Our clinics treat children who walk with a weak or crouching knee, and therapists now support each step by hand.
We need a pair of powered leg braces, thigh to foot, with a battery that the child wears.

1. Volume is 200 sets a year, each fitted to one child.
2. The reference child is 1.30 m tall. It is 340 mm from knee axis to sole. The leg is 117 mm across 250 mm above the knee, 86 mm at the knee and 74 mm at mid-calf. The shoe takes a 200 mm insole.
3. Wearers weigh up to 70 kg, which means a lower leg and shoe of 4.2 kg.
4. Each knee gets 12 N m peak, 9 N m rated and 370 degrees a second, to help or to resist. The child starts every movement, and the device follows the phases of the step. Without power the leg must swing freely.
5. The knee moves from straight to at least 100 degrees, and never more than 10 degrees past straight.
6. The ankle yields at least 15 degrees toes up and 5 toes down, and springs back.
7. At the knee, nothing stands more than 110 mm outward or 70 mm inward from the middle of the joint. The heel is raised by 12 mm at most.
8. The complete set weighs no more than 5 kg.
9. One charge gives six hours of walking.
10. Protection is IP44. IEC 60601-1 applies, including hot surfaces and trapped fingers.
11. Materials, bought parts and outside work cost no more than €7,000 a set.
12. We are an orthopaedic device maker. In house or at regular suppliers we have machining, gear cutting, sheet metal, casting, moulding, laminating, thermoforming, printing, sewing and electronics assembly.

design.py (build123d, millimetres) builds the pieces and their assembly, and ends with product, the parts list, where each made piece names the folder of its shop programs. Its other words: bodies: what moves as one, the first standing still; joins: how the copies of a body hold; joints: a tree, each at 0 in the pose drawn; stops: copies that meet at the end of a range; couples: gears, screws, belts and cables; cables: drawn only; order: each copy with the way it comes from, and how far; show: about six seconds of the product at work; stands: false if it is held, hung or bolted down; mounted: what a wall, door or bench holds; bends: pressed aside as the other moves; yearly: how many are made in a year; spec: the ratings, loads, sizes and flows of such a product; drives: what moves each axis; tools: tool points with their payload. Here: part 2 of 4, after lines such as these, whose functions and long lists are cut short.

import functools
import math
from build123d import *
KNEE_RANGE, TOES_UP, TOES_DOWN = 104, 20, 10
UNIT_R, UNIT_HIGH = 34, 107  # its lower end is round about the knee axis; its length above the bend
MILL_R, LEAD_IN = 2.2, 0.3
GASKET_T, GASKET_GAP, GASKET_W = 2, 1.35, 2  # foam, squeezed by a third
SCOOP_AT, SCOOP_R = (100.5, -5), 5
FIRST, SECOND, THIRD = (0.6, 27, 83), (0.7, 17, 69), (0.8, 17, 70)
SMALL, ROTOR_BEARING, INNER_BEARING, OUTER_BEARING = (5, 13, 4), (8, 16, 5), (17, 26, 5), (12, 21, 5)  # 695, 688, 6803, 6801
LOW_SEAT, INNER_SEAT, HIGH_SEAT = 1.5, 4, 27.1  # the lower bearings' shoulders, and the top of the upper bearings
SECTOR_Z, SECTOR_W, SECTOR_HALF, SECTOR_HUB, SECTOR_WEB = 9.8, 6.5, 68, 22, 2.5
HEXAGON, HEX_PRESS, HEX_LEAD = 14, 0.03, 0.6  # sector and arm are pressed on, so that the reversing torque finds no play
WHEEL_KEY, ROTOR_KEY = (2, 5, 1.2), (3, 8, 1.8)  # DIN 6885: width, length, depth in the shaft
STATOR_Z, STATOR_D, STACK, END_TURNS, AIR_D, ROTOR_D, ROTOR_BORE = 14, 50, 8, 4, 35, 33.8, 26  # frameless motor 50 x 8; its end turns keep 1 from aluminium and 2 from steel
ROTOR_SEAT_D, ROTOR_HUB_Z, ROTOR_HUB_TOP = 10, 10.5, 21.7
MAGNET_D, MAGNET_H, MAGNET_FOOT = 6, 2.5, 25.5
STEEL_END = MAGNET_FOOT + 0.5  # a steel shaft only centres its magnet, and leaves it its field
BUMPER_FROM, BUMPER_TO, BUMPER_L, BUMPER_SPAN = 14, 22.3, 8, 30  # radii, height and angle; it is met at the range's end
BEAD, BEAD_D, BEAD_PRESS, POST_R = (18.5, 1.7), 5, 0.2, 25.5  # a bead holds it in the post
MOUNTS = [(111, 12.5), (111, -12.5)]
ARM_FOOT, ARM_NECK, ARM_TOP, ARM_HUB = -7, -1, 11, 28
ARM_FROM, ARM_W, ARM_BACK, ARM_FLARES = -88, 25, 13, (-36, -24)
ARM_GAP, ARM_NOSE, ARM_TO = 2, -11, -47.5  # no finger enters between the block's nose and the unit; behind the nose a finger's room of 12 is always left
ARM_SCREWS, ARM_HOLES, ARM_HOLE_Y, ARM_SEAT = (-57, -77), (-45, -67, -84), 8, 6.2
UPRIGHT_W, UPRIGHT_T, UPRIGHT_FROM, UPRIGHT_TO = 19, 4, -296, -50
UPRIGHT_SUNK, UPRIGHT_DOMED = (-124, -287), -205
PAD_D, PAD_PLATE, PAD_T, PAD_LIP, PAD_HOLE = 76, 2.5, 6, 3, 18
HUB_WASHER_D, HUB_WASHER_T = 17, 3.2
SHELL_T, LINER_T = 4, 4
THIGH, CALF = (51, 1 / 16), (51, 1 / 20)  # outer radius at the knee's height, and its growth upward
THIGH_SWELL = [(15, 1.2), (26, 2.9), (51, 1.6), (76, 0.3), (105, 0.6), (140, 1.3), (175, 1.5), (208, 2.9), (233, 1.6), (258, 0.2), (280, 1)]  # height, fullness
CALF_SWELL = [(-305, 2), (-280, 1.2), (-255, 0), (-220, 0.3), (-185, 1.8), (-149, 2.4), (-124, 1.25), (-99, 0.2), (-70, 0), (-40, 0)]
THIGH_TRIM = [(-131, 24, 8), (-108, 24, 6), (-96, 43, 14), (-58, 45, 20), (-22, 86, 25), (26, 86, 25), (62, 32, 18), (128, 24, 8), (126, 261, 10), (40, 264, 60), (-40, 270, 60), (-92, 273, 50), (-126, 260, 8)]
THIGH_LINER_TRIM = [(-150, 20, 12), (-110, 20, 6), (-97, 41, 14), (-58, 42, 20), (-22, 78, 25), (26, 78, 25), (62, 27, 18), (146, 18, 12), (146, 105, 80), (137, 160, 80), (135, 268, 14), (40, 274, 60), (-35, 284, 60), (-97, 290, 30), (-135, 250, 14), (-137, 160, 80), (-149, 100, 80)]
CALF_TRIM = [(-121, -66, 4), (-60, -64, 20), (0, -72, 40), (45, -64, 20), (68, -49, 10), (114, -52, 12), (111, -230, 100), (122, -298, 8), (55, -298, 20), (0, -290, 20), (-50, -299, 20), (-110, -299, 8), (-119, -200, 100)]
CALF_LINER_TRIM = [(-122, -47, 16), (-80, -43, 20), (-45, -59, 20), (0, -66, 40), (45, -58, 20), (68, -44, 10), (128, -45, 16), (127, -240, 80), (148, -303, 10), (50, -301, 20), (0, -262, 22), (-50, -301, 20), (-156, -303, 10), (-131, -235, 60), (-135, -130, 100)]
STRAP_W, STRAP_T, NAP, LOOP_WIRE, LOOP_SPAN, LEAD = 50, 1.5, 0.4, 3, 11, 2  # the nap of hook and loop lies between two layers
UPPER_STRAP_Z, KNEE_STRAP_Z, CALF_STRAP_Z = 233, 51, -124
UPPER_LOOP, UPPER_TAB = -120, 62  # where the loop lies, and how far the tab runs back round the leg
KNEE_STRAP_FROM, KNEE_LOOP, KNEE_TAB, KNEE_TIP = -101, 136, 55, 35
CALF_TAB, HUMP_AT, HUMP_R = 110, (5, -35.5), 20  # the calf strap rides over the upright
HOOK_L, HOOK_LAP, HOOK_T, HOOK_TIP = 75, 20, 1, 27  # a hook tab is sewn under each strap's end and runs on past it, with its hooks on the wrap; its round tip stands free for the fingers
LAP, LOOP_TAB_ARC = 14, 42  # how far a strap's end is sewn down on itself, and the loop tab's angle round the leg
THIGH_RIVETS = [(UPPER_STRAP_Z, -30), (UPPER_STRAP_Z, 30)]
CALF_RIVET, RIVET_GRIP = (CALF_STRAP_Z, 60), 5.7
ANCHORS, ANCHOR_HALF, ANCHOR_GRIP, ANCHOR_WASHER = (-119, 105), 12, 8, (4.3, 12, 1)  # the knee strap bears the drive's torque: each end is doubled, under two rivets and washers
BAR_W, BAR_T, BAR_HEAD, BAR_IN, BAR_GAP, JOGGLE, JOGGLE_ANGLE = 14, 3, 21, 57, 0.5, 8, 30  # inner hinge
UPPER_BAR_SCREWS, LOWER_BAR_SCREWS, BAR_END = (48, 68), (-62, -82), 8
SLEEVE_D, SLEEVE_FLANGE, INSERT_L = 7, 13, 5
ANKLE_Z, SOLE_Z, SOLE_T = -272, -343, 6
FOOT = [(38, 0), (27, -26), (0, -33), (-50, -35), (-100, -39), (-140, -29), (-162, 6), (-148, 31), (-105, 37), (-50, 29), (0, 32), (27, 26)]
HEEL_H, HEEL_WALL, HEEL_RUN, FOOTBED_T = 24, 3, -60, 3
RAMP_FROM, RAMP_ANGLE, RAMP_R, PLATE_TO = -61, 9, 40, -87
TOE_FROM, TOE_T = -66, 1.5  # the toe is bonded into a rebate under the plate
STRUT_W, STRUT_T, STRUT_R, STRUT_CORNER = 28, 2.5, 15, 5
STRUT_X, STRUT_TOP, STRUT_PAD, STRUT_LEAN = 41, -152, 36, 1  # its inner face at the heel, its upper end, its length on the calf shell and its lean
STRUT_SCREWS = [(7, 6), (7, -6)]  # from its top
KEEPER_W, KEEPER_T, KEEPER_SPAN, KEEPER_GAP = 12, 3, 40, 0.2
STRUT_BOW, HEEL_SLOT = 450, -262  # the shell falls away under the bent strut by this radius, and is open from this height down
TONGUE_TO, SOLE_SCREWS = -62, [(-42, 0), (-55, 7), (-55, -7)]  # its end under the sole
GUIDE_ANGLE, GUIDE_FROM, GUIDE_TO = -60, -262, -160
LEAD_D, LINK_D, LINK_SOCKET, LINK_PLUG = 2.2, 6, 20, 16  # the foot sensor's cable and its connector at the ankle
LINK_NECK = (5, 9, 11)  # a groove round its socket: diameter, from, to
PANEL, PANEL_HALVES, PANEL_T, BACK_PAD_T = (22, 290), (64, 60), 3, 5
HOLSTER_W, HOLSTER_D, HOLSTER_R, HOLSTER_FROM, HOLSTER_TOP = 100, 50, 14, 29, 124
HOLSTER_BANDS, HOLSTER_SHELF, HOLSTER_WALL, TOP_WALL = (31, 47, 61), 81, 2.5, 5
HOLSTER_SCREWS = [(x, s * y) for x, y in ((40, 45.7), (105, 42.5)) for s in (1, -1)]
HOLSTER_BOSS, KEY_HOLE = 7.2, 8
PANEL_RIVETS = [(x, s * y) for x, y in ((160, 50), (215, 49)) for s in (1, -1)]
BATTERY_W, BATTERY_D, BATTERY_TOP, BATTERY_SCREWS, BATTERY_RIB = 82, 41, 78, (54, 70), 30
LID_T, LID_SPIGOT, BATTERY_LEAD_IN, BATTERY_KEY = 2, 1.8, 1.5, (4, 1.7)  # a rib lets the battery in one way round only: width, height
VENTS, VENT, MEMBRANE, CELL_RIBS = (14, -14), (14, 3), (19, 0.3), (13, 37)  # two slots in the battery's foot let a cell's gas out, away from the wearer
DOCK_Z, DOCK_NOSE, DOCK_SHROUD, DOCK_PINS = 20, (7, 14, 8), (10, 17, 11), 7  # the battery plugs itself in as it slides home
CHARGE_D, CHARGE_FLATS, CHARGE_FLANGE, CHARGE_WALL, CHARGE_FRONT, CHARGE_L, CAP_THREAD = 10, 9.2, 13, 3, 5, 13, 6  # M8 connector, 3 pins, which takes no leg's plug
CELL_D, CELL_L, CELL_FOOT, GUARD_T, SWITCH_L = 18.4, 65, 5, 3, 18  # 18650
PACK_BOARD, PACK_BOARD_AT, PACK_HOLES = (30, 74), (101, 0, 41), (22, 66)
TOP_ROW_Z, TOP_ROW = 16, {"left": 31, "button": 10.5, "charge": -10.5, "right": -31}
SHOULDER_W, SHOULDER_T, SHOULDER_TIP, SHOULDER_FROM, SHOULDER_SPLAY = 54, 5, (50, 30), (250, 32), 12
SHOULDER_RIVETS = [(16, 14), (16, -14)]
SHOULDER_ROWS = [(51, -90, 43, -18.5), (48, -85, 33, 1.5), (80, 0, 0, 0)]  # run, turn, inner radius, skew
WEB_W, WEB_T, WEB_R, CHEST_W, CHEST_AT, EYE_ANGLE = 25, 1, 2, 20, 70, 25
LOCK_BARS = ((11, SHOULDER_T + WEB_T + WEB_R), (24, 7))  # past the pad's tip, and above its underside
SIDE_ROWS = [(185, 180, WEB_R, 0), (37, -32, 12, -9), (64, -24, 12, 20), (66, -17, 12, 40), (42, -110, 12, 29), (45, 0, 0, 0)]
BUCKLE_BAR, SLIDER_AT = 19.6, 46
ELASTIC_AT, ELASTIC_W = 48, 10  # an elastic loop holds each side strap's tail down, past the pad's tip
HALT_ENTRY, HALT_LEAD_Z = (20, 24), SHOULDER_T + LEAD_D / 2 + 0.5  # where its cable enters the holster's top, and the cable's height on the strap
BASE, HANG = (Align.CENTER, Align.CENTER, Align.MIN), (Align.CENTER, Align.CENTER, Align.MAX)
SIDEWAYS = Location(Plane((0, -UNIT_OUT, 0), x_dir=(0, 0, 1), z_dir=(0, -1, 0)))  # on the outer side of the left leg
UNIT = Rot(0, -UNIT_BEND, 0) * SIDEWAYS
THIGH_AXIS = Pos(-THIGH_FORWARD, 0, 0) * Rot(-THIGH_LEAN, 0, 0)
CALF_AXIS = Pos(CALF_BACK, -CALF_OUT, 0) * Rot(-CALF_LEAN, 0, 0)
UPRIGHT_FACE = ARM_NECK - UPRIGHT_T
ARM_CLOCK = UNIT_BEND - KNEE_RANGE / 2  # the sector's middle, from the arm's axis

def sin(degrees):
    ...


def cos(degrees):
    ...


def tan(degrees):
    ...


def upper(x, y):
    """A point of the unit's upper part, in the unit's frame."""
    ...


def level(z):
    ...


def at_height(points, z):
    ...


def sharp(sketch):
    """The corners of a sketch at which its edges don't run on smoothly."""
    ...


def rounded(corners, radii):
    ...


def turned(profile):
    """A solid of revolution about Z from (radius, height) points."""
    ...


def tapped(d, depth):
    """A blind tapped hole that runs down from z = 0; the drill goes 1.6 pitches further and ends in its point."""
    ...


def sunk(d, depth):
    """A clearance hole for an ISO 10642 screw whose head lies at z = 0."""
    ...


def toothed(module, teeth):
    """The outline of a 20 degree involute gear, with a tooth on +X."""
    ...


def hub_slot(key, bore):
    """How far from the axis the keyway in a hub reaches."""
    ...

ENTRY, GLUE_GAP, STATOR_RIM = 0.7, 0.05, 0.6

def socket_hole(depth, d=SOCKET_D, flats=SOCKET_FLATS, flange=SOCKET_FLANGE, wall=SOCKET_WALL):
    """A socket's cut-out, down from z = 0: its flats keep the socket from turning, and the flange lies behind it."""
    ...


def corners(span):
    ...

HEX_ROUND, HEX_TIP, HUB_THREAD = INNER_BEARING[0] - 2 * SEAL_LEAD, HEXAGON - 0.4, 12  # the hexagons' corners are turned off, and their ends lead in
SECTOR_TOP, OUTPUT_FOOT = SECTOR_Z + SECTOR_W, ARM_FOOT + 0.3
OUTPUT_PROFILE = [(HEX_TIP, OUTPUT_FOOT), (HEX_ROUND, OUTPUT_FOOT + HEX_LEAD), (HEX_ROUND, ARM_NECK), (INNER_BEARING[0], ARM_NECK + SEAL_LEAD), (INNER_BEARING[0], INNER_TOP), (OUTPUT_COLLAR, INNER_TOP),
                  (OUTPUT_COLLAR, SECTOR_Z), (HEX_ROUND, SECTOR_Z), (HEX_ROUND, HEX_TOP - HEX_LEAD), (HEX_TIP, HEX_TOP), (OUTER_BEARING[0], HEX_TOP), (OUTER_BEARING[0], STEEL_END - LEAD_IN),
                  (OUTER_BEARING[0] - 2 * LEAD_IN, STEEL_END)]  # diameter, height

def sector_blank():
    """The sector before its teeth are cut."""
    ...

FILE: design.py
def make_sector():
    with BuildPart() as sector:
        add(sector_blank())
        extrude(toothed(THIRD[0], THIRD[2]), SECTOR_W, mode=Mode.INTERSECT)
        with BuildSketch():
            RegularPolygon(HEXAGON / 2, 6, major_radius=False)
        extrude(amount=SECTOR_W, mode=Mode.SUBTRACT)
    return sector.part


def make_output_shaft():
    with BuildPart() as shaft:
        add(turned([(0, OUTPUT_FOOT), *((d / 2, z) for d, z in OUTPUT_PROFILE), (0, STEEL_END)]))
        for low, high in ((OUTPUT_FOOT, ARM_NECK), (SECTOR_Z, SECTOR_TOP)):
            with BuildSketch(level(low)):
                Circle(HEXAGON)
                RegularPolygon((HEXAGON + HEX_PRESS) / 2, 6, major_radius=False, mode=Mode.SUBTRACT)
            extrude(amount=high - low, mode=Mode.SUBTRACT)
        with Locations(Pos(0, 0, OUTPUT_FOOT) * Rot(180, 0, 0)):
            add(tapped(5, HUB_THREAD), mode=Mode.SUBTRACT)
        with Locations((0, 0, MAGNET_FOOT)):
            Cylinder((MAGNET_D + GLUE_GAP) / 2, MAGNET_H, align=BASE, mode=Mode.SUBTRACT)
    return shaft.part


SPACER_L = HIGH_SEAT - OUTER_BEARING[2] - SECTOR_TOP
SPACER = [(6.05, 0), (8.5, 0), (8.5, 2), (7.3, 3.2), (7.3, SPACER_L), (6.05, SPACER_L)]
ROTOR_FOOT = STATOR_Z - 2
ROTOR_HUB = [(5.3, 0), (14.5, 0), (14.5, ROTOR_FOOT - ROTOR_HUB_Z), (ROTOR_BORE / 2 - 0.015, ROTOR_FOOT - ROTOR_HUB_Z), (ROTOR_BORE / 2 - 0.015, ROTOR_HUB_TOP - ROTOR_HUB_Z - 0.5), (ROTOR_BORE / 2 - 0.5, ROTOR_HUB_TOP - ROTOR_HUB_Z),
             (ROTOR_SEAT_D / 2, ROTOR_HUB_TOP - ROTOR_HUB_Z), (ROTOR_SEAT_D / 2, LEAD_IN)]
ROTOR_HUB_HOLES = (9.2, 6, 4.5)  # circle's radius, count, diameter


def make_spacer():
    return turned(SPACER)


def make_rotor_hub():
    with BuildPart() as hub:
        add(turned(ROTOR_HUB))
        with PolarLocations(*ROTOR_HUB_HOLES[:2], 30):
            Hole(ROTOR_HUB_HOLES[2] / 2)
        Box(hub_slot(ROTOR_KEY, ROTOR_SEAT_D), ROTOR_KEY[0], 40, align=(Align.MIN, Align.CENTER, Align.CENTER), mode=Mode.SUBTRACT)
    return hub.part


def ring(bore, d, width):
    return turned([(bore / 2, 0), (d / 2, 0), (d / 2, width), (bore / 2, width)])


def make_bumper():
    """It lies with its back on +X, and the sector meets its other flank."""
    with BuildPart() as bumper:
        with BuildSketch() as wedge:
            Circle(BUMPER_TO)
            Circle(BUMPER_FROM, mode=Mode.SUBTRACT)
            Polygon((0, 0), (2 * BUMPER_TO * cos(BUMPER_SPAN), -2 * BUMPER_TO * sin(BUMPER_SPAN)), (2 * BUMPER_TO, 0), align=None, mode=Mode.INTERSECT)
            fillet(wedge.vertices(), 0.6)
            with Locations(BEAD):
                Circle((BEAD_D + BEAD_PRESS) / 2)
        extrude(amount=BUMPER_L)
    return bumper.part


# ================================================================ drive arm, upright, pad and inner hinge
@functools.cache
def make_left_drive_arm():
    front, rear, r = ARM_W / 2 - ARM_BACK, -ARM_W / 2 - ARM_BACK, ARM_HUB / 2
    with BuildPart() as arm:
        with BuildSketch(level(ARM_FOOT)):
            add(rounded([(ARM_FROM, front), (ARM_FLARES[0], front), (-r / 2, r), (r, r), (r, -r), (ARM_FLARES[1], rear), (ARM_FROM, rear)], (3, 20, 13, 13, 13, 30, 3)))
            RegularPolygon(HEXAGON / 2, 6, major_radius=False, rotation=ARM_CLOCK, mode=Mode.SUBTRACT)
        extrude(amount=ARM_NECK - ARM_FOOT)
        with BuildSketch(level(ARM_NECK)) as block:
            add(rounded([(ARM_FROM, front), (0, front), (0, ARM_NOSE), (ARM_TO, ARM_NOSE), (ARM_TO, rear), (ARM_FROM, rear)], (3, 3, 3, 3.2, 3, 3)))
            Circle(UNIT_R + ARM_GAP, mode=Mode.SUBTRACT)
            fillet(sharp(block.sketch_local), 0.8)
        extrude(amount=ARM_TOP - ARM_NECK)
        with BuildSketch(level(ARM_FOOT)):  # the channel that carries the torque into the upright
            with Locations((UPRIGHT_TO + 0.5 - 30, -ARM_BACK)):
                RectangleRounded(60, UPRIGHT_W + 0.2, 3.5)
        extrude(amount=ARM_NECK - ARM_FOOT, mode=Mode.SUBTRACT)
        with Locations(*[(x, -ARM_BACK, ARM_TOP) for x in ARM_SCREWS]):
            CounterBoreHole(2.75, 4.75, ARM_TOP - ARM_SEAT)
        with Locations(*[(x, s * ARM_HOLE_Y - ARM_BACK, ARM_TOP) for x in ARM_HOLES for s in (1, -1)]):
            Hole(1.5)
    return arm.part


def make_right_drive_arm():
    return mirror(make_left_drive_arm(), Plane.XZ)


def make_hub_washer():
    """Draws the arm onto the output shaft's shoulder."""
    with BuildPart() as washer:
        Cylinder(HUB_WASHER_D / 2, HUB_WASHER_T, align=BASE)
        with Locations((0, 0, HUB_WASHER_T)):
            add(sunk(5, HUB_WASHER_T), mode=Mode.SUBTRACT)
    return washer.part


def make_upright():
    with BuildPart() as upright:
        with BuildSketch():
            with Locations(((UPRIGHT_FROM + UPRIGHT_TO) / 2, 0)):
                RectangleRounded(UPRIGHT_TO - UPRIGHT_FROM, UPRIGHT_W, 4)
        extrude(amount=UPRIGHT_T)
        with Locations(*[(x, 0) for x in ARM_SCREWS]):
            Hole(2.5)  # tapped M5
        with Locations((UPRIGHT_DOMED, 0)):
            Hole(2.25)
        with Locations(*[(x, 0, UPRIGHT_T) for x in UPRIGHT_SUNK]):
            add(sunk(4, UPRIGHT_T), mode=Mode.SUBTRACT)
    return upright.part


def make_condyle_plate():
    """A dished disc that lies on the arm's hub and cups the pad."""
    r = PAD_D / 2
    with BuildPart() as plate:
        with BuildSketch(Plane.XZ) as dish:
            Polygon((PAD_HOLE / 2, 0), (r - 5, 0), (r, -2.5), (r, -PAD_PLATE - PAD_LIP), (r - 2, -PAD_PLATE - PAD_LIP), (r - 2, -PAD_PLATE), (PAD_HOLE / 2, -PAD_PLATE), align=None)
            fillet([v for v in dish.vertices() if v.X > r - 6 and v.Y > -3 and v.X != r - 2], 2)
        revolve(axis=Axis.Z)
    return plate.part


def make_condyle_pad():
    return ring(PAD_HOLE, PAD_D - 4.5, PAD_T)


def bar_blank(length):
    """A hinge bar's outline: a round head on the pivot, and a shank with a round end."""
    with BuildSketch() as blank:
        with Locations((length / 2, 0)):
            SlotOverall(length, BAR_W)
        Circle(BAR_HEAD / 2)
        fillet(sharp(blank.sketch), 6)
    return blank.sketch


def make_upper_hinge_bar():
    with BuildPart() as bar:
        extrude(bar_blank(UPPER_BAR_SCREWS[1] + BAR_END), BAR_T)
        Hole(SLEEVE_D / 2)
        with Locations(*[(x, 0) for x in UPPER_BAR_SCREWS]):
            Hole(2.25)
    return bar.part


JOGGLE_RUN = (JOGGLE - 3 * BAR_T * (1 - cos(JOGGLE_ANGLE))) / sin(JOGGLE_ANGLE)
JOGGLE_FROM = 18
JOGGLE_TO = JOGGLE_FROM + 3 * BAR_T * sin(JOGGLE_ANGLE) + JOGGLE_RUN * cos(JOGGLE_ANGLE)
LOWER_BAR_ROWS = [(JOGGLE_FROM, -JOGGLE_ANGLE, BAR_T, 0), (JOGGLE_RUN, JOGGLE_ANGLE, BAR_T, 0), (BAR_END - LOWER_BAR_SCREWS[1] - JOGGLE_TO, 0, 0, 0)]


def make_lower_hinge_bar():
    with BuildPart() as bar:
        add(band(LOWER_BAR_ROWS, BAR_W, BAR_T, "round"))
        extrude(bar_blank(JOGGLE_FROM), BAR_T)
        with Locations(Rot(180, 0, 0)):
            add(sunk(4, BAR_T), mode=Mode.SUBTRACT)
        with Locations(*[(-z, 0) for z in LOWER_BAR_SCREWS]):
            Hole(2.25)
    return bar.part


def flanged(bore, d, length, flange, thick):
    """The profile of a sleeve that leads in at z = 0 and ends in a flange."""
    return [(bore / 2, 0), (d / 2 - 0.2, 0), (d / 2, 0.2), (d / 2, length), (flange / 2, length), (flange / 2, length + thick - 0.4), (flange / 2 - 0.4, length + thick), (bore / 2, length + thick)]


SLEEVE = flanged(4, SLEEVE_D - 0.04, BAR_GAP + BAR_T + 0.25, SLEEVE_FLANGE, 1.4)
SPANNER_HOLES, SPANNER_D = [(4.8, 0), (-4.8, 0)], 1.5


def make_hinge_sleeve():
    """The journal of the upper bar, tapped M4: the pivot screw draws it tight on the lower bar while a pin spanner holds it."""
    with BuildPart() as sleeve:
        add(turned(SLEEVE))
        with Locations(*SPANNER_HOLES):
            Hole(SPANNER_D / 2)
    return sleeve.part


# ================================================================ straps
def neutral(radius, thick):
    return 0.38 if radius <= thick else 0.43 if radius <= 3 * thick else 0.5


def allowance(turn, radius, thick):
    return math.radians(abs(turn)) * (radius + neutral(radius, thick) * thick)


def fold(turn, radius, skew, thick, share=1):
    """From where a bend begins to a place within it; Y lies along the bend's axis."""
    axis = thick + radius if turn > 0 else -radius
    return Rot(0, 0, skew) * Pos(0, -allowance(turn, radius, thick) * share * tan(skew), axis) * Rot(0, -turn * share, 0) * Pos(0, 0, -axis)


def walk(rows, thick):
    """Where each row of a strap begins, and where the last one ends."""
    places = [Location()]
    for run, turn, radius, skew in rows:
        places.append(places[-1] * Pos(run, 0) * fold(turn, radius, skew, thick) * Rot(0, 0, -skew))
    return places


def band(rows, width, thick, tip=None):
    """A strap that leaves the origin along X: each row is a straight run and a bend. tip: "round", or the length and end width of a taper."""
    half, before, parts = width / 2, 0, []
    for place, (run, turn, radius, skew) in zip(walk(rows, thick), rows):
        start, end = half * tan(before), half * tan(skew)
        with BuildSketch(mode=Mode.PRIVATE) as flat:
            with BuildLine():
                if turn or not tip:
                    Polyline((-start, half), (start, -half), (run + end, -half), (run - end, half), close=True)
                elif tip == "round":
                    Polyline((run - half, half), (-start, half), (start, -half), (run - half, -half))
                    ThreePointArc((run - half, -half), (run, 0), (run - half, half))
                else:
                    Polyline((-start, half), (start, -half), (run - tip[0], -half), (run, -tip[1] / 2), (run, tip[1] / 2), (run - tip[0], half), close=True)
            make_face()
        parts.append(Solid.extrude(flat.sketch.face(), (0, 0, thick)).moved(place))
        if turn:
            across = half / cos(skew)
            section = Wire.make_polygon([(0, -across, 0), (0, across, 0), (0, across, thick), (0, -across, thick)])
            if skew:
                bend = Solid.make_loft([section.moved(fold(turn, radius, skew, thick, k / 8)) for k in range(9)])
            else:
                bend = Solid.revolve(Face(section), abs(turn), Axis((0, 0, thick + radius if turn > 0 else -radius), (0, -turn, 0)))
            parts.append(bend.moved(place * Pos(run, 0)))
        before = skew
    with BuildPart() as strap:
        add(parts)
    return strap.part


def girth(cone, z):
    return cone[0] + cone[1] * z


def strap_seat(cone, z):
    """A strap lies level with the shell at its upper edge."""
    return girth(cone, z + STRAP_W / 2)


def doubling(radius, lead, gap=NAP):
    """A strap leaves a curve, runs on by lead, turns round a loop's bar and comes down to a gap above itself: its turn there, its run back, and how far round the curve it lands."""
    bar, r = radius + STRAP_T + LOOP_WIRE / 2, LOOP_WIRE / 2
    far, near = math.hypot(bar, lead), radius + STRAP_T + gap - r
    back = math.degrees(math.acos(near / far) - math.atan2(lead, bar))
    return 180 + back, math.sqrt(far ** 2 - near ** 2), back


def bar_angle(radius):
    """How far round the leg a loop's bar lies past the end of a strap's curve, and how far from the leg's axis."""
    bar = radius + STRAP_T + LOOP_WIRE / 2
    return math.degrees(math.atan2(LEAD, bar)), math.hypot(bar, LEAD)


def round_leg(centre, radius, angle, z, way):
    """Where a strap lies on a curve: X along it, counter-clockwise if way is 1, and Z outward."""
    return Location(Plane((centre[0] + radius * cos(angle), centre[1] + radius * sin(angle), z), x_dir=(-way * sin(angle), way * cos(angle), 0), z_dir=(cos(angle), sin(angle), 0)))


def sewn_end(radius):
    turn, run, _ = doubling(radius, LEAD)
    return [(LEAD, math.degrees(LAP / radius), radius + STRAP_T + NAP, 0), (run, turn, LOOP_WIRE / 2, 0)]


def tab_end(radius, lead, tab, tip=HOOK_TIP):
    """The end that is folded back through the loop. It lies on its hook tab, which runs on round the wrap to the angle tab."""
    turn, run, _ = doubling(radius, lead, HOOK_T)
    past = math.degrees((HOOK_L - HOOK_LAP + LEAD - tip) / (radius + STRAP_T))
    return [(lead, turn, LOOP_WIRE / 2, 0), (run, tab - past, radius + STRAP_T + HOOK_T, 0), (LEAD, 0, 0, 0)]


def laid(rows, row, place):
    """Where a strap begins if the bend of that row begins at place."""
    return place * (walk(rows, STRAP_T)[row] * Pos(rows[row][0], 0)).inverse()


def loop_between(rows, start, first, second):
    """The place of a loop whose bars lie in two turns of straps: (rows, start, row) each."""
    a, b = [(s * walk(r, STRAP_T)[k] * Pos(r[k][0], 0, STRAP_T + LOOP_WIRE / 2)).position for r, s, k in ((rows, start, first), second)]
    return Location(Plane((a + b) / 2, x_dir=b - a, z_dir=(b - a).cross(Vector(0, 0, 1))))


UPPER_R, KNEE_R, CALF_R = strap_seat(THIGH, UPPER_STRAP_Z), strap_seat(THIGH, KNEE_STRAP_Z), strap_seat(CALF, CALF_STRAP_Z)
UPPER_GAP, KNEE_GAP = [bar_angle(r)[0] + math.degrees(math.asin(LOOP_SPAN / 2 / bar_angle(r)[1])) for r in (UPPER_R, KNEE_R)]
UPPER_ROWS = [*sewn_end(UPPER_R), (LEAD, 2 * UPPER_GAP - 360, UPPER_R, 0), *tab_end(UPPER_R, LEAD, UPPER_TAB)]
KNEE_ROWS = [*sewn_end(KNEE_R), (LEAD, KNEE_LOOP + KNEE_GAP - 360 - KNEE_STRAP_FROM, KNEE_R, 0), *tab_end(KNEE_R, LEAD, KNEE_TAB, KNEE_TIP)]
FOLD_TURN, FOLD_RUN, FOLD_LANDS = doubling(KNEE_R, LEAD)
LOOP_TAB_ROWS = [(LEAD, -LOOP_TAB_ARC, KNEE_R, 0), (LEAD, FOLD_TURN, LOOP_WIRE / 2, 0), (FOLD_RUN, LOOP_TAB_ARC - FOLD_LANDS, KNEE_R + STRAP_T + NAP, 0), (LEAD, 0, 0, 0)]
HUMP_ANGLE, HUMP_SPREAD = math.degrees(math.atan2(HUMP_AT[1], HUMP_AT[0])), math.degrees(math.acos((CALF_R - HUMP_R) / math.hypot(*HUMP_AT)))
HUMP_RUN = math.hypot(*HUMP_AT) * sin(HUMP_SPREAD)
CALF_ROWS = [*sewn_end(HUMP_R), (LEAD, -2 * HUMP_SPREAD, HUMP_R, 0), (HUMP_RUN, 2 * HUMP_SPREAD - 360, CALF_R, 0), *tab_end(CALF_R, HUMP_RUN - LEAD - LOOP_SPAN, CALF_TAB)]
UPPER_STRAP = laid(UPPER_ROWS, 2, round_leg((0, 0), UPPER_R, UPPER_LOOP + UPPER_GAP, UPPER_STRAP_Z, 1))
KNEE_STRAP = laid(KNEE_ROWS, 2, round_leg((0, 0), KNEE_R, KNEE_STRAP_FROM, KNEE_STRAP_Z, -1))
LOOP_TAB = laid(LOOP_TAB_ROWS, 0, round_leg((0, 0), KNEE_R, KNEE_LOOP - KNEE_GAP - LOOP_TAB_ARC, KNEE_STRAP_Z, 1))
CALF_STRAP = laid(CALF_ROWS, 2, round_leg(HUMP_AT, HUMP_R, HUMP_ANGLE - HUMP_SPREAD, CALF_STRAP_Z, 1))
THIGH_LOOPS = [loop_between(UPPER_ROWS, UPPER_STRAP, 1, (UPPER_ROWS, UPPER_STRAP, 3)), loop_between(KNEE_ROWS, KNEE_STRAP, 3, (LOOP_TAB_ROWS, LOOP_TAB, 1))]
CALF_LOOP = loop_between(CALF_ROWS, CALF_STRAP, 1, (CALF_ROWS, CALF_STRAP, 4))


def along_bend(rows, row, along):
    """The place on a strap that lies so many degrees round the bend of that row."""
    run, turn, radius, _ = rows[row]
    return walk(rows, STRAP_T)[row] * Pos(run, 0) * fold(turn, radius, 0, STRAP_T, along / abs(turn))


def anchor_holes(*plies):
    return [(row, along, s * ANCHOR_HALF) for row, along in plies for s in (1, -1)]


KNEE_ANCHOR, LOOP_ANCHOR = KNEE_STRAP_FROM - ANCHORS[0], KNEE_LOOP - KNEE_GAP - ANCHORS[1]  # each pair of rivets, from its fold
STRAPS = {"upper": (UPPER_ROWS, [(2, angle - UPPER_LOOP - UPPER_GAP, 0) for _, angle in THIGH_RIVETS]),  # rows, and each hole's row, angle and place across
          "knee": (KNEE_ROWS, anchor_holes((0, KNEE_ROWS[0][1] + FOLD_LANDS - KNEE_ANCHOR), (2, KNEE_ANCHOR))),
          "loop": (LOOP_TAB_ROWS, anchor_holes((0, LOOP_TAB_ARC - LOOP_ANCHOR), (2, LOOP_ANCHOR - FOLD_LANDS))),
          "calf": (CALF_ROWS, [(3, CALF_RIVET[1] - HUMP_ANGLE - HUMP_SPREAD, 0)])}
HOOKS = {"upper": (UPPER_R + STRAP_T, HOOK_TIP), "knee": (KNEE_R + STRAP_T, KNEE_TIP), "calf": (CALF_R + STRAP_T, HOOK_TIP)}  # the wrap's outer radius, and the tab's free tip


def leg_strap(kind):
    rows, holes = STRAPS[kind]
    with BuildPart() as strap:
        add(band(rows, STRAP_W, STRAP_T))
        with Locations(*[along_bend(rows, row, along) * Pos(0, y, -0.15) for row, along, y in holes]):
            Cylinder(2.1, STRAP_T + 0.3, align=BASE, mode=Mode.SUBTRACT)
    return strap.part


def hook_rows(kind):
    """A hook tab lies on the wrap, from under its strap's end to its free tip."""
    radius, tip = HOOKS[kind]
    return [(LEAD, math.degrees((HOOK_L - LEAD - tip) / radius), radius, 0), (tip, 0, 0, 0)]


def hook_place(kind, strap):
    rows = STRAPS[kind][0]
    lap = math.degrees((HOOK_LAP - 2 * LEAD) / HOOKS[kind][0])
    return strap * along_bend(rows, len(rows) - 2, rows[-2][1] - lap) * Pos(-LEAD, 0, STRAP_T)


def make_hook_tab(kind):
    return band(hook_rows(kind), STRAP_W, HOOK_T, "round")


def make_upper_strap():
    return leg_strap("upper")


def make_knee_strap():
    return leg_strap("knee")


def make_loop_tab():
    return leg_strap("loop")


def make_calf_strap():
    return leg_strap("calf")


# ================================================================ shells, liners and foot
def trim_line(cone, trim):
    """A trim line as points (angle, height) at even steps."""
    per = math.radians(girth(cone, sum(z for _, z, _ in trim) / len(trim)))
    line = rounded([(angle * per, z) for angle, z, _ in trim], [r for _, _, r in trim]).outer_wire()
    return [(p.X / per, p.Y) for p in (line @ (k / 200) for k in range(200))]


def on_cone(cone, angle, z, out=0):
    """A point that lies out from the cone, square to its surface."""
    lean = math.degrees(math.atan(cone[1]))
    r = girth(cone, z) + out * cos(lean)
    return Vector(r * cos(angle), r * sin(angle), z - out * sin(lean))


def trimmed(wall, cone, trim):
    """What a knife, held square to the leg, leaves of a wall inside a trim line."""
    points = trim_line(cone, trim)
    rails = [Edge.make_spline([on_cone(cone, *p, out) for p in points], periodic=True, parameters=list(range(len(points) + 1))) for out in (-11, 6)]
    parts = wall.split(Face.make_surface_from_curves(*rails), Keep.ALL)
    return min(parts, key=lambda part: part.bounding_box().size.Z)

def shell_wall(cone, swell):
    low, high = swell[0][0], swell[-1][0]
    with BuildPart() as wall:
        with BuildSketch(Plane.XZ.rotated((0, 0, -172))):
            with BuildLine():
                outside = Spline(*[(girth(cone, z) + full, z) for z, full in swell])
                Polyline(outside @ 0, (girth(cone, low) - SHELL_T, low), (girth(cone, high) - SHELL_T, high), outside @ 1)
            make_face()
        revolve(axis=Axis.Z, revolution_arc=344)
    return wall.part.solid()


def hollow(cone, low, high):
    """The room for the liner and the leg."""
    return turned([(0, low), (girth(cone, low) - SHELL_T + 0.2, low), (girth(cone, high) - SHELL_T + 0.2, high), (0, high)])


def rivet_place(cone, z, angle):
    """The outer face of the strap at a rivet, Z outward."""
    return round_leg((0, 0), strap_seat(cone, z) + STRAP_T, angle, z, 1)


ANCHOR_PLACES = [rivet_place(THIGH, KNEE_STRAP_Z, angle) * Pos(0, s * ANCHOR_HALF, STRAP_T + NAP + ANCHOR_WASHER[2]) for angle in ANCHORS for s in (1, -1)]


def rivet_seat(grip=RIVET_GRIP):
    return turned([(0, 1), (2.1, 1), (2.1, -grip), (4.5, -grip), (4.5, -grip - 4), (0, -grip - 4)])


def inner_side(z, y):
    """A place on the inner side of the left leg, X up the leg and Z away from it."""
    return Location(Plane((0, y, z), x_dir=(0, 0, 1), z_dir=(0, 1, 0)))


HEEL_BEND, STRUT_FOOT = STRUT_X - STRUT_R, SOLE_Z - SOLE_T  # where the strut comes level under the heel
STRUT_ROWS = [(STRUT_TOP - STRUT_FOOT - STRUT_T - STRUT_R, 90 - STRUT_LEAN, STRUT_R, 0), (HEEL_BEND - TONGUE_TO, 0, 0, 0)]
TONGUE = walk(STRUT_ROWS, STRUT_T)[1]
STRUT = Location(Plane((HEEL_BEND, 0, STRUT_FOOT), x_dir=(-1, 0, 0), z_dir=(0, 0, 1))) * TONGUE.inverse()
STRUT_HEADS = [Pos(p) * Rot(180, 0, 0) for p in STRUT_SCREWS]
KEEPER = CALF_AXIS * STRUT * Pos(STRUT_PAD - KEEPER_W / 2, 0) * Rot(180, 0, 0)
KEEPER_HOLES = [(0, KEEPER_SPAN / 2), (0, -KEEPER_SPAN / 2)]
STRUT_INSERTS = [CALF_AXIS * STRUT * place * Pos(0, 0, -STRUT_T) for place in STRUT_HEADS]
KEEPER_INSERTS = [KEEPER * Pos(x, y, -KEEPER_GAP) for x, y in KEEPER_HOLES]
TONGUE_HOLES = [TONGUE * Pos(HEEL_BEND - x, y, STRUT_T) for x, y in SOLE_SCREWS]
MOUNT_GRIP, MOUNT_D, MOUNT_FLANGE = 7.5, 8, 12
MOUNT_SLEEVE = flanged(5.5, MOUNT_D, MOUNT_GRIP, MOUNT_FLANGE, 1.5)
LOWER_BAR_IN = BAR_IN - BAR_GAP - BAR_T


@functools.cache
def make_left_thigh_shell():
    with BuildPart() as pads:  # flats for the unit and the inner hinge
        with BuildSketch(Plane(UNIT)):
            with Locations((MOUNTS[0][0], 0)):
                RectangleRounded(26, 44, 11)
            with Locations(upper(SCOOP_AT[0] - 2, SCOOP_AT[1])):
                Circle(8)
        extrude(amount=-22)
        with BuildSketch(Plane(inner_side(sum(UPPER_BAR_SCREWS) / 2, BAR_IN))):
            SlotCenterToCenter(UPPER_BAR_SCREWS[1] - UPPER_BAR_SCREWS[0], BAR_W + 2)
        extrude(amount=-14)
        add(THIGH_AXIS * hollow(THIGH, 0, 300), mode=Mode.SUBTRACT)
    with BuildPart() as shell:
        add(THIGH_AXIS * trimmed(shell_wall(THIGH, THIGH_SWELL), THIGH, THIGH_TRIM))
        add(pads.part)
        with Locations(*[UNIT * Pos(x, y, -MOUNT_GRIP) for x, y in MOUNTS]):
            Cylinder(MOUNT_D / 2 + 0.1, MOUNT_GRIP + 1, align=BASE, mode=Mode.SUBTRACT)
            Cylinder(MOUNT_FLANGE / 2 + 0.3, 12, align=HANG, mode=Mode.SUBTRACT)
            Cylinder(3.5, 130, align=HANG, mode=Mode.SUBTRACT)  # the key reaches through the inner wall
        with Locations(UNIT * Pos(upper(*SCOOP_AT)), *[inner_side(z, BAR_IN) for z in UPPER_BAR_SCREWS]):
            Cylinder(2.5, 14, align=HANG, mode=Mode.SUBTRACT)
        with Locations(*[THIGH_AXIS * rivet_place(THIGH, *spot) for spot in THIGH_RIVETS]):
            add(rivet_seat(), mode=Mode.SUBTRACT)
        with Locations(*[THIGH_AXIS * place for place in ANCHOR_PLACES]):
            add(rivet_seat(ANCHOR_GRIP), mode=Mode.SUBTRACT)
    return shell.part


def make_right_thigh_shell():
    return mirror(make_left_thigh_shell(), Plane.XZ)


def make_mounting_sleeve():
    """Bonded into the thigh shell, so that the unit's screw clamps metal and the nylon doesn't creep."""
    return turned(MOUNT_SLEEVE)


UPRIGHT = SIDEWAYS * Pos(0, -ARM_BACK, UPRIGHT_FACE)
UPRIGHT_SCREWS = (*UPRIGHT_SUNK, UPRIGHT_DOMED)


@functools.cache
def make_left_calf_shell():
    with BuildPart() as pads:  # flats for the upright, the inner hinge and the strut
        with BuildSketch(Plane(UPRIGHT)):
            with Locations(((UPRIGHT_FROM + ARM_FROM - 4) / 2, 0)):
                RectangleRounded(ARM_FROM - 4 - UPRIGHT_FROM, UPRIGHT_W - 1, 4)
        extrude(amount=-12)
        with BuildSketch(Plane(inner_side(sum(LOWER_BAR_SCREWS) / 2, LOWER_BAR_IN - JOGGLE))):
            SlotCenterToCenter(LOWER_BAR_SCREWS[0] - LOWER_BAR_SCREWS[1], BAR_W + 2)
        extrude(amount=-12)
        with BuildSketch(Plane(CALF_AXIS * STRUT * Pos(STRUT_PAD / 2, 0, STRUT_T))):
            RectangleRounded(STRUT_PAD, STRUT_W, STRUT_CORNER)
        extrude(amount=SHELL_T)
        with BuildSketch(Plane(KEEPER).offset(-KEEPER_GAP)):
            SlotCenterToCenter(KEEPER_SPAN, KEEPER_W, rotation=90)
        extrude(amount=-13)
        add(CALF_AXIS * hollow(CALF, -320, 0), mode=Mode.SUBTRACT)
    with BuildPart() as shell:
        add(CALF_AXIS * trimmed(shell_wall(CALF, CALF_SWELL), CALF, CALF_TRIM))
        add(pads.part)
        with BuildSketch(Plane(CALF_AXIS * STRUT * Rot(90, 0, 0))):  # the strut lies in a recess, and has room to bend below it
            with BuildLine():
                bow = JernArc((STRUT_PAD, STRUT_T), (1, 0), STRUT_BOW, TOES_UP)
                Polyline(bow @ 0, (-0.5, STRUT_T), (-0.5, -5), ((bow @ 1).X, -5), bow @ 1)
            make_face()
        extrude(amount=STRUT_W / 2 + 0.5, both=True, mode=Mode.SUBTRACT)
        with BuildSketch(Plane(CALF_AXIS * STRUT * Pos(STRUT_TOP - HEEL_SLOT, 0))):
            RectangleRounded(80, STRUT_W + 3, 8, align=(Align.MIN, Align.CENTER))
        extrude(amount=25, mode=Mode.SUBTRACT)
        with Locations(UPRIGHT * Pos(-200, 0)):
            Box(300, UPRIGHT_W + 1, 5, align=BASE, mode=Mode.SUBTRACT)
        with Locations(*[UPRIGHT * Pos(x, 0) for x in UPRIGHT_SCREWS], *[inner_side(z, LOWER_BAR_IN - JOGGLE) for z in LOWER_BAR_SCREWS], *STRUT_INSERTS):
            Cylinder(2.5, 12, align=HANG, mode=Mode.SUBTRACT)
        with Locations(*KEEPER_INSERTS):
            Cylinder(2.5, INSERT_L + 2, align=HANG, mode=Mode.SUBTRACT)
        with Locations(UPRIGHT * Pos(ARM_SCREWS[1], 0)):  # room for an arm screw's tip
            Cylinder(3, 12, align=HANG, mode=Mode.SUBTRACT)
        with Locations(CALF_AXIS * rivet_place(CALF, *CALF_RIVET)):
            add(rivet_seat(), mode=Mode.SUBTRACT)
    return shell.part


def make_right_calf_shell():
    return mirror(make_left_calf_shell(), Plane.XZ)


def liner(cone, trim):
    low, high = min(z for _, z, _ in trim) - 8, max(z for _, z, _ in trim) + 8
    with BuildPart() as wall:
        with BuildSketch(Plane.XZ.rotated((0, 0, -172))):
            Polygon(*[(p.X, p.Z) for p in (on_cone(cone, 0, z, -SHELL_T - t) for z, t in ((low, LINER_T), (low, 0), (high, 0), (high, LINER_T)))], align=None)
        revolve(axis=Axis.Z, revolution_arc=344)
    with BuildPart() as foam:
        add(trimmed(wall.part.solid(), cone, trim))
    return foam.part


@functools.cache
def make_left_thigh_liner():
    return liner(THIGH, THIGH_LINER_TRIM)


def make_right_thigh_liner():
    return mirror(make_left_thigh_liner(), Plane.XZ)


@functools.cache
def make_left_calf_liner():
    return liner(CALF, CALF_LINER_TRIM)


def make_right_calf_liner():
    return mirror(make_left_calf_liner(), Plane.XZ)


def footprint(inset=0):
    """The sole's outline, a little smaller all round by inset."""
    line = Edge.make_spline(FOOT, periodic=True)
    points = [line @ (k % 36 / 36) - (line % (k % 36 / 36)).cross(Vector(0, 0, -1)) * inset for k in range(19, 55)]
    return Face(Wire([Edge.make_spline(points[::-1], periodic=True)]))


FILM = ((8, 24), (-27, 16), (-108, 24))  # heel, midfoot and forefoot pads: place and diameter
FILM_T, FILM_TAIL, TAIL_FROM, TAIL_R = 0.2, 7, 13.8, 30  # the film's own tail runs flat from the heel pad to the cup's wall
RAMP_RUN = (SOLE_T - TOE_T - 2 * RAMP_R * (1 - cos(RAMP_ANGLE))) / sin(RAMP_ANGLE)
SOLE_HEEL, SOLE_W = 50, 100  # where the line of the sole begins, and a width that takes in all of it
SOLE_LINE = Pos(SOLE_HEEL, 0) * Rot(0, 0, 180)


def sole_rows(thick):
    """A layer on the plate: level under the heel, down the ramp and level on the toe."""
    return [(SOLE_HEEL - RAMP_FROM, -RAMP_ANGLE, RAMP_R, 0), (RAMP_RUN, RAMP_ANGLE, RAMP_R - thick, 0), (SOLE_W, 0, 0, 0)]


def on_sole(shape, thick):
    """A layer of that outline, as it lies on plate and toe."""
    with BuildPart() as layer:
        add(SOLE_LINE * band(sole_rows(thick), SOLE_W, thick))
        extrude(shape, 2 * SOLE_T, dir=(0, 0, 1), both=True, mode=Mode.INTERSECT)
    return layer.part


@functools.cache
def make_left_footplate():
    with BuildPart() as plate:
        extrude(Pos(0, 0, -SOLE_T) * footprint(), SOLE_T + HEEL_H, dir=(0, 0, 1))
        with BuildSketch(Plane.XZ):  # the heel cup falls away to the midfoot
            with BuildLine():
                edge = Spline((SOLE_HEEL, HEEL_H - 1), (5, HEEL_H - 6), (HEEL_RUN + 25, 7), (HEEL_RUN, 0))
                Polyline(edge @ 1, (PLATE_TO, 0), (PLATE_TO, TOE_T - SOLE_T), (TOE_FROM, TOE_T - SOLE_T), (TOE_FROM, -SOLE_T), (-200, -SOLE_T), (-200, 40), (SOLE_HEEL, 40), edge @ 0)
            make_face()
        extrude(amount=SOLE_W / 2, both=True, mode=Mode.SUBTRACT)
        extrude(footprint(HEEL_WALL), 40, dir=(0, 0, 1), mode=Mode.SUBTRACT)
        with BuildSketch(Plane.XZ):  # the ramp
            with BuildLine():
                crest = JernArc((RAMP_FROM, 0), (-1, 0), RAMP_R, RAMP_ANGLE)
                slope = Line(crest @ 1, crest @ 1 + (crest % 1) * RAMP_RUN)
                Polyline(slope @ 1, ((slope @ 1).X, 1), (RAMP_FROM, 1), crest @ 0)
            make_face()
        extrude(amount=SOLE_W / 2, both=True, mode=Mode.SUBTRACT)
        with BuildSketch(level(-SOLE_T)):  # the strut lies flush in the sole
            with Locations((TONGUE_TO - 0.3, 0)):
                RectangleRounded(SOLE_HEEL - TONGUE_TO, STRUT_W + 0.6, STRUT_CORNER + 0.3, align=(Align.MIN, Align.CENTER))
        extrude(amount=STRUT_T, mode=Mode.SUBTRACT)
        with BuildSketch(Plane.YZ.offset(HEEL_BEND)):  # and bends up through a window in the cup
            RectangleRounded(STRUT_W + 0.6, 16, 3)
        extrude(amount=STRUT_R, mode=Mode.SUBTRACT)
        with Locations(*SOLE_SCREWS):
            add(sunk(3, SOLE_T), mode=Mode.SUBTRACT)
    return plate.part


def make_right_footplate():
    return mirror(make_left_footplate(), Plane.XZ)


def make_toe():
    with BuildPart() as toe:
        with BuildSketch():
            add(footprint())
            with Locations((TOE_FROM, 0)):
                Rectangle(SOLE_HEEL - TOE_FROM, SOLE_W, align=(Align.MIN, Align.CENTER), mode=Mode.SUBTRACT)
        extrude(amount=TOE_T, dir=(0, 0, 1))
    return toe.part


FOOTBED_INSET = HEEL_WALL + 0.5


@functools.cache
def make_left_footbed():
    return on_sole(footprint(FOOTBED_INSET), FOOTBED_T)


def make_right_footbed():
    return mirror(make_left_footbed(), Plane.XZ)


def make_strut():
    ends = [place.position for place in walk(STRUT_ROWS, STRUT_T)[::2]]
    with BuildPart() as strut:
        add(band(STRUT_ROWS, STRUT_W, STRUT_T))
        fillet([e for e in strut.edges() if abs(e.length - STRUT_T) < 1e-4 and any((e.center() - end).length < STRUT_W for end in ends)], STRUT_CORNER)
        with Locations(*STRUT_HEADS):
            Cylinder(2.25, STRUT_T, align=HANG, mode=Mode.SUBTRACT)
        with Locations(*TONGUE_HOLES):
            Cylinder(1.5, STRUT_T, align=HANG, mode=Mode.SUBTRACT)
    return strut.part


def make_keeper():  # it clamps the steel strut's root on the calf shell
    with BuildPart() as keeper:
        with BuildSketch():
            SlotCenterToCenter(KEEPER_SPAN, KEEPER_W, rotation=90)
        extrude(amount=KEEPER_T)
        with Locations(*at_height(KEEPER_HOLES, KEEPER_T)):
            add(sunk(4, KEEPER_T), mode=Mode.SUBTRACT)
    return keeper.part


GUIDE_ENDS = [on_cone(CALF, 0, z, out) for z, out in ((GUIDE_FROM, 4.2), (GUIDE_TO, 4.8))]
GUIDE_LINE = Plane(GUIDE_ENDS[0], x_dir=Vector(0, 1, 0).cross(GUIDE_ENDS[1] - GUIDE_ENDS[0]), z_dir=GUIDE_ENDS[1] - GUIDE_ENDS[0])


def make_cable_guide():
    """A channel that is bonded down the calf shell, beside the upright. The cable is pressed in from outside, and its socket clips into the lower end, where a rib in its groove takes the pull."""
    with BuildPart() as calf:
        with BuildSketch(Plane.XZ.rotated((0, 0, 180))):
            with BuildLine():
                line = Spline(*[(girth(CALF, z) + full, z) for z, full in CALF_SWELL])
                Polyline(line @ 1, (0, CALF_SWELL[-1][0]), (0, CALF_SWELL[0][0]), line @ 0)
            make_face()
        revolve(axis=Axis.Z)
    length = (GUIDE_ENDS[1] - GUIDE_ENDS[0]).length
    with BuildPart() as guide:
        with BuildSketch(GUIDE_LINE):
            with Locations((-3.3, 0)):
                Ellipse(5.5, 4.5)
        extrude(amount=length)
        with BuildSketch(GUIDE_LINE):
            with Locations((-3, 0)):
                SlotCenterToCenter(6, LINK_D + 2.4)
        extrude(amount=LINK_SOCKET)
        neck, rib_from, rib_to, clip = LINK_NECK[0] + 0.2, LINK_NECK[1] + 0.2, LINK_NECK[2] - 0.2, (LINK_D + 0.1, LINK_D - 0.8)
        for d, mouth, start, end in ((LEAD_D + 0.3, LEAD_D - 0.5, 0, length), (*clip, 0, rib_from), (neck, neck, rib_from, rib_to), (*clip, rib_to, LINK_SOCKET + 0.3)):
            with BuildSketch(GUIDE_LINE.offset(start)):
                Circle(d / 2)
                Rectangle(6, mouth, align=(Align.MIN, Align.CENTER))
            extrude(amount=end - start, mode=Mode.SUBTRACT)
        add(calf.part, mode=Mode.SUBTRACT)
    return guide.part


# ================================================================ pack and harness
def panel_outline(inset=0):
    (low, high), (wide, narrow) = PANEL, PANEL_HALVES
    return rounded([(low + inset, inset - wide), (high - inset, inset - narrow), (high - inset, narrow - inset), (low + inset, wide - inset)], (18, 14, 14, 18))


SHOULDER = Pos(SHOULDER_FROM) * Rot(0, 0, SHOULDER_SPLAY)
HARNESS_RIVETS = [(p.X, s * p.Y) for s in (1, -1) for p in ((SHOULDER * Pos(spot)).position for spot in SHOULDER_RIVETS)]


def make_back_panel():
    with BuildPart() as panel:
        extrude(panel_outline(), PANEL_T)
        with Locations(*HOLSTER_SCREWS):
            Hole(1.7)
        with Locations(*HARNESS_RIVETS, *PANEL_RIVETS):
            Hole(2.1)
    return panel.part


def make_back_pad():
    with BuildPart() as pad:
        extrude(panel_outline(-1), BACK_PAD_T)
        with Locations(*HOLSTER_SCREWS):  # the key reaches the holster's screws
            Hole(KEY_HOLE / 2)
        with Locations(*PANEL_RIVETS):
            Hole(2.1)
    return pad.part


def pack_section(grow=0, flat=0):
    """The holster seen from above: flat on the panel, round at the back."""
    half = HOLSTER_W / 2 + grow
    return Plane.YZ * rounded([(-half, flat), (half, flat), (half, HOLSTER_D + grow), (-half, HOLSTER_D + grow)], (2, 2, HOLSTER_R + grow, HOLSTER_R + grow))


def battery_section(grow=0):
    return Plane.YZ * Pos(0, HOLSTER_D / 2) * rounded(corners((BATTERY_W + 2 * grow, BATTERY_D + 2 * grow))[:2][::-1] + corners((BATTERY_W + 2 * grow, BATTERY_D + 2 * grow))[2:], 9 + grow)


def on_top(name):
    return Pos(HOLSTER_TOP, TOP_ROW[name], TOP_ROW_Z) * Rot(0, 90, 0)


BATTERY_SIDES = [Pos(x, s * HOLSTER_W / 2, BATTERY_RIB) * Rot(-90 * s, 0, 0) for x in BATTERY_SCREWS for s in (1, -1)]
BATTERY_INSERTS = [place * Pos(0, 0, (BATTERY_W - HOLSTER_W) / 2) for place in BATTERY_SIDES]
PACK_BOARD_PLACE = Pos(PACK_BOARD_AT) * Rot(180, 0, 0)
DOCK = Pos(BATTERY_TOP + LID_T, 0, DOCK_Z) * Rot(0, 90, 0)  # on the lid's face, Z into the holster
MEMBRANES = [Pos(HOLSTER_WALL, y, HOLSTER_D / 2) * Rot(0, 90, 0) for y in VENTS]
KEY_FOOT = (HOLSTER_D + BATTERY_D) / 2


def make_holster():
    above = HOLSTER_SHELF + HOLSTER_WALL
    with BuildPart() as holster:
        extrude(Pos(HOLSTER_FROM, 0) * pack_section(), HOLSTER_TOP - HOLSTER_FROM)
        fillet([e for e in holster.faces().sort_by(Axis.X)[-1].edges() if e.center().Z > 1], 1.8)
        for x in HOLSTER_BANDS:
            extrude(Pos(x, 0) * pack_section(1.2), 3)
        extrude(Pos(HOLSTER_FROM + HOLSTER_WALL, 0) * pack_section(-HOLSTER_WALL, HOLSTER_WALL), HOLSTER_SHELF - HOLSTER_FROM - HOLSTER_WALL, mode=Mode.SUBTRACT)
        extrude(Pos(above, 0) * pack_section(-HOLSTER_WALL, -5), HOLSTER_TOP - TOP_WALL - above, mode=Mode.SUBTRACT)  # room for the board, closed by the panel
        with Locations(*[((HOLSTER_FROM + HOLSTER_SHELF) / 2, s * (HOLSTER_W / 2 - 5), BATTERY_RIB) for s in (1, -1)]):  # rails guide the battery
            Box(HOLSTER_SHELF - HOLSTER_FROM, 8, 9)
        with Locations(*[(x, math.copysign(HOLSTER_W / 2 - 4.5, y)) for x, y in HOLSTER_SCREWS[2:]]):  # ribs tie the upper bosses to the walls
            Box(4, 6, 8.5, align=BASE)
        with Locations((HOLSTER_SHELF, 0)):  # room for the gasket
            Box(HOLSTER_TOP, 2 * HOLSTER_W, GASKET_GAP, align=(Align.MIN, Align.CENTER, Align.MIN), mode=Mode.SUBTRACT)
        with Locations(*HOLSTER_SCREWS):
            Cylinder(HOLSTER_BOSS / 2, 8.5, align=BASE)
        extrude(Pos(HOLSTER_FROM, 0) * battery_section(0.4), HOLSTER_SHELF - HOLSTER_FROM, mode=Mode.SUBTRACT)
        loft([Pos(HOLSTER_FROM, 0) * battery_section(0.4 + BATTERY_LEAD_IN), Pos(HOLSTER_FROM + BATTERY_LEAD_IN, 0) * battery_section(0.4)], mode=Mode.SUBTRACT)
        with Locations((HOLSTER_FROM, 0, KEY_FOOT)):
            Box(2 * HOLSTER_WALL, BATTERY_KEY[0] + 1.6, HOLSTER_D - HOLSTER_WALL - KEY_FOOT, align=BASE, mode=Mode.SUBTRACT)
        with Locations(*[PACK_BOARD_PLACE * Pos(p) for p in corners(PACK_HOLES)]):
            Cylinder(3.3, HOLSTER_D - 1.5 - PACK_BOARD_AT[2], align=HANG)
            Cylinder(1.75, 6.5, align=HANG, mode=Mode.SUBTRACT)
        with Locations(*HOLSTER_SCREWS):
            Cylinder(2, 7, align=BASE, mode=Mode.SUBTRACT)
        with Locations(*BATTERY_SIDES):
            CounterBoreHole(1.7, 3.2, 1.8, 9)
        with Locations(on_top("left"), on_top("right")):
            add(socket_hole(TOP_WALL), mode=Mode.SUBTRACT)
        with Locations(on_top("charge")):
            add(socket_hole(TOP_WALL, CHARGE_D, CHARGE_FLATS, CHARGE_FLANGE, CHARGE_WALL), mode=Mode.SUBTRACT)
        with Locations(on_top("button")):
            Cylinder(6.1, TOP_WALL + 0.5, align=HANG, mode=Mode.SUBTRACT)
        with Locations(Pos(HOLSTER_TOP, *HALT_ENTRY) * Rot(0, 90, 0)):  # the stop button's cable, sealed in
            Cylinder(LEAD_D / 2 + 0.2, TOP_WALL + 0.5, align=HANG, mode=Mode.SUBTRACT)
        with Locations(DOCK):
            Box(DOCK_SHROUD[0] + 0.3, DOCK_SHROUD[1] + 0.3, 2 * HOLSTER_WALL, align=BASE, mode=Mode.SUBTRACT)
    return holster.part


def make_holster_gasket():
    """Keeps rain out of the board's room, between the holster and the panel."""
    with BuildPart() as gasket:
        with BuildSketch():
            with Locations(((HOLSTER_SHELF + HOLSTER_TOP) / 2, 0)):
                RectangleRounded(HOLSTER_TOP - HOLSTER_SHELF, HOLSTER_W, 1)
            with Locations(*HOLSTER_SCREWS[2:]):
                Circle(HOLSTER_BOSS / 2, mode=Mode.SUBTRACT)
        extrude(amount=GASKET_T)
    return gasket.part


BATTERY_FOOT = HOLSTER_FROM - 0.3
CELLS = [((k - 1.5) * CELL_D, HOLSTER_D / 2 - CELL_D * sin(60) / 2) for k in range(4)] + [((k - 1) * CELL_D, HOLSTER_D / 2 + CELL_D * sin(60) / 2) for k in range(3)]


def battery_foot(inset=0):
    """The part of the battery that stands out of the holster."""
    with BuildPart() as foot:
        with BuildSketch(Plane.YZ.offset(inset)):
            with Locations((0, HOLSTER_D / 2 + 0.25)):
                RectangleRounded(HOLSTER_W - 2 * inset, HOLSTER_D - 0.5 - 2 * inset, HOLSTER_R - inset)
        extrude(amount=BATTERY_FOOT - 2 * inset)
        fillet(foot.faces().sort_by(Axis.X)[0].edges(), 11 - inset)
    return foot.part


def make_battery_case():
    with BuildPart() as case:
        add(battery_foot())
        extrude(Pos(BATTERY_FOOT, 0) * battery_section(), BATTERY_TOP - BATTERY_FOOT)
        add(battery_foot(HOLSTER_WALL), mode=Mode.SUBTRACT)
        extrude(Pos(BATTERY_FOOT / 2, 0) * battery_section(-HOLSTER_WALL), BATTERY_TOP, mode=Mode.SUBTRACT)
        with Locations(((BATTERY_FOOT + BATTERY_TOP) / 2, 0, KEY_FOOT)):
            Box(BATTERY_TOP - BATTERY_FOOT, *BATTERY_KEY, align=BASE)
        with Locations(*[(CELL_FOOT - 1.5, 0, z) for z in CELL_RIBS]):  # the cells stand on two ribs, clear of the vents
            Box(3, 4 * CELL_D - 4, 4)
        with BuildSketch(*map(Plane, MEMBRANES)):
            SlotOverall(*VENT)
        extrude(amount=-HOLSTER_WALL, mode=Mode.SUBTRACT)
        with Locations(*[((BATTERY_FOOT + BATTERY_TOP - 2) / 2, s * (BATTERY_W / 2 - 4.5), BATTERY_RIB) for s in (1, -1)]):  # ribs beside the short row of cells take the screws
            Box(BATTERY_TOP - 2 - BATTERY_FOOT, 6, 7)
        with Locations(*BATTERY_INSERTS):
            Cylinder(2, 6, align=HANG, mode=Mode.SUBTRACT)
    return case.part


def make_battery_lid():
    with BuildPart() as lid:
        extrude(Pos(BATTERY_TOP, 0) * battery_section(), LID_T)
        chamfer(lid.faces().sort_by(Axis.X)[-1].edges(), BATTERY_LEAD_IN)
        extrude(Pos(BATTERY_TOP, 0) * (battery_section(-HOLSTER_WALL - 0.2) - battery_section(-2 * HOLSTER_WALL)), -LID_SPIGOT)
        with Locations(DOCK):
            Box(DOCK_NOSE[0] + 0.3, DOCK_NOSE[1] + 0.3, 4 * LID_T, mode=Mode.SUBTRACT)
    return lid.part


def eye(run, lap):
    """Webbing runs to a bar, turns round it and is sewn down on itself."""
    slope = (WEB_R * (1 + cos(EYE_ANGLE)) - (WEB_R + WEB_T) * (1 - cos(EYE_ANGLE))) / sin(EYE_ANGLE)
    return [(run, 180 + EYE_ANGLE, WEB_R, 0), (slope, -EYE_ANGLE, WEB_R, 0), (lap, 0, 0, 0)]


SHOULDER_END = SHOULDER * walk(SHOULDER_ROWS, SHOULDER_T)[-1]
LOCK_TAB_RUN = 40
LOCK_TAB_ROWS = eye(LOCK_TAB_RUN + LOCK_BARS[0][0], 38)
LOCK_TAB = SHOULDER_END * Pos(-LOCK_TAB_RUN, 0, SHOULDER_T)
ELASTIC = SHOULDER_END * Pos(ELASTIC_AT, 0, LOCK_BARS[1][1])
SIDE_STRAP = SHOULDER_END * Pos(LOCK_BARS[1][0], 0, LOCK_BARS[1][1] - WEB_R - WEB_T) * walk(SIDE_ROWS, WEB_T)[1].inverse()


def chest_strap():
    """The left half of the chest strap, from under the shoulder strap to the buckle: its rows and its place."""
    under, across = Plane(SHOULDER_END * Pos(-CHEST_AT, 0, -WEB_T)), Vector(0, -1, 0)
    heading = (across - under.z_dir * across.dot(under.z_dir)).normalized()
    start = Location(Plane(under.origin - heading * 15, x_dir=heading, z_dir=under.z_dir))
    rows = [(SHOULDER_W / 2 + 22, -heading.get_angle(across), 20, 0)]
    rows += eye((start * walk(rows, WEB_T)[1]).position.Y - BUCKLE_BAR, 16)
    return rows, start


CHEST_ROWS, CHEST_STRAP = chest_strap()
BUCKLE = CHEST_STRAP * walk(CHEST_ROWS, WEB_T)[1] * Pos(CHEST_ROWS[1][0] + BUCKLE_BAR + 6, 0, WEB_T + WEB_R - 3.75)


@functools.cache
def make_left_shoulder_strap():
    with BuildPart() as strap:
        add(band(SHOULDER_ROWS, SHOULDER_W, SHOULDER_T, SHOULDER_TIP))
        with Locations(*SHOULDER_RIVETS):
            Cylinder(2.1, SHOULDER_T, align=BASE, mode=Mode.SUBTRACT)
    return strap.part


def make_right_shoulder_strap():
    return mirror(make_left_shoulder_strap(), Plane.XZ)


@functools.cache
def make_left_side_strap():
    return band(SIDE_ROWS, WEB_W, WEB_T)


def make_right_side_strap():
    return mirror(make_left_side_strap(), Plane.XZ)


def make_lock_tab():
    return band(LOCK_TAB_ROWS, WEB_W, WEB_T)


def make_chest_strap():
    return band(CHEST_ROWS, CHEST_W, WEB_T)


# ================================================================ bought parts
# The screws are A2 stainless. Each goes in with medium thread locker, and those that pass through the chassis with sealant.
SCREWS = {"Gear case screw": "ISO10642 M3x16", "Sensor board screw": "ISO7045 M2x5", "Board screw": "ISO7380 M2.5x6", "Short cover screw": "ISO7380 M2.5x8", "Long cover screw": "ISO7380 M2.5x20",
          "Mounting screw": "ISO7380 M5x14", "Tab screw": "ISO7380 M4x10", "Hub screw": "ISO10642 M5x12", "Arm screw": "ISO4762 M5x12", "Upright screw": "ISO10642 M4x8", "Bar screw": "ISO7380 M4x8",
          "Pivot screw": "ISO10642 M4x8", "Strut screw": "ISO7380 M4x8", "Keeper screw": "ISO10642 M4x8", "Sole screw": "ISO10642 M3x6", "Resistor screw": "ISO7380 M3x5", "Holster screw": "ISO7380 M3x8", "Battery screw": "ISO7380 M3x12"}
HEADS = {"ISO4762": {5: (8.5, 5, 4)}, "ISO7380": {2.5: (4.7, 1.4, 1.5), 3: (5.7, 1.65, 2), 4: (7.6, 2.2, 2.5), 5: (9.5, 2.75, 3)}, "ISO7045": {2: (4, 1.6, 1.5)},
         "ISO10642": {3: (6.72, 1.86, 2), 4: (8.96, 2.48, 2.5), 5: (11.2, 3.1, 3)}}  # head diameter, head height, key
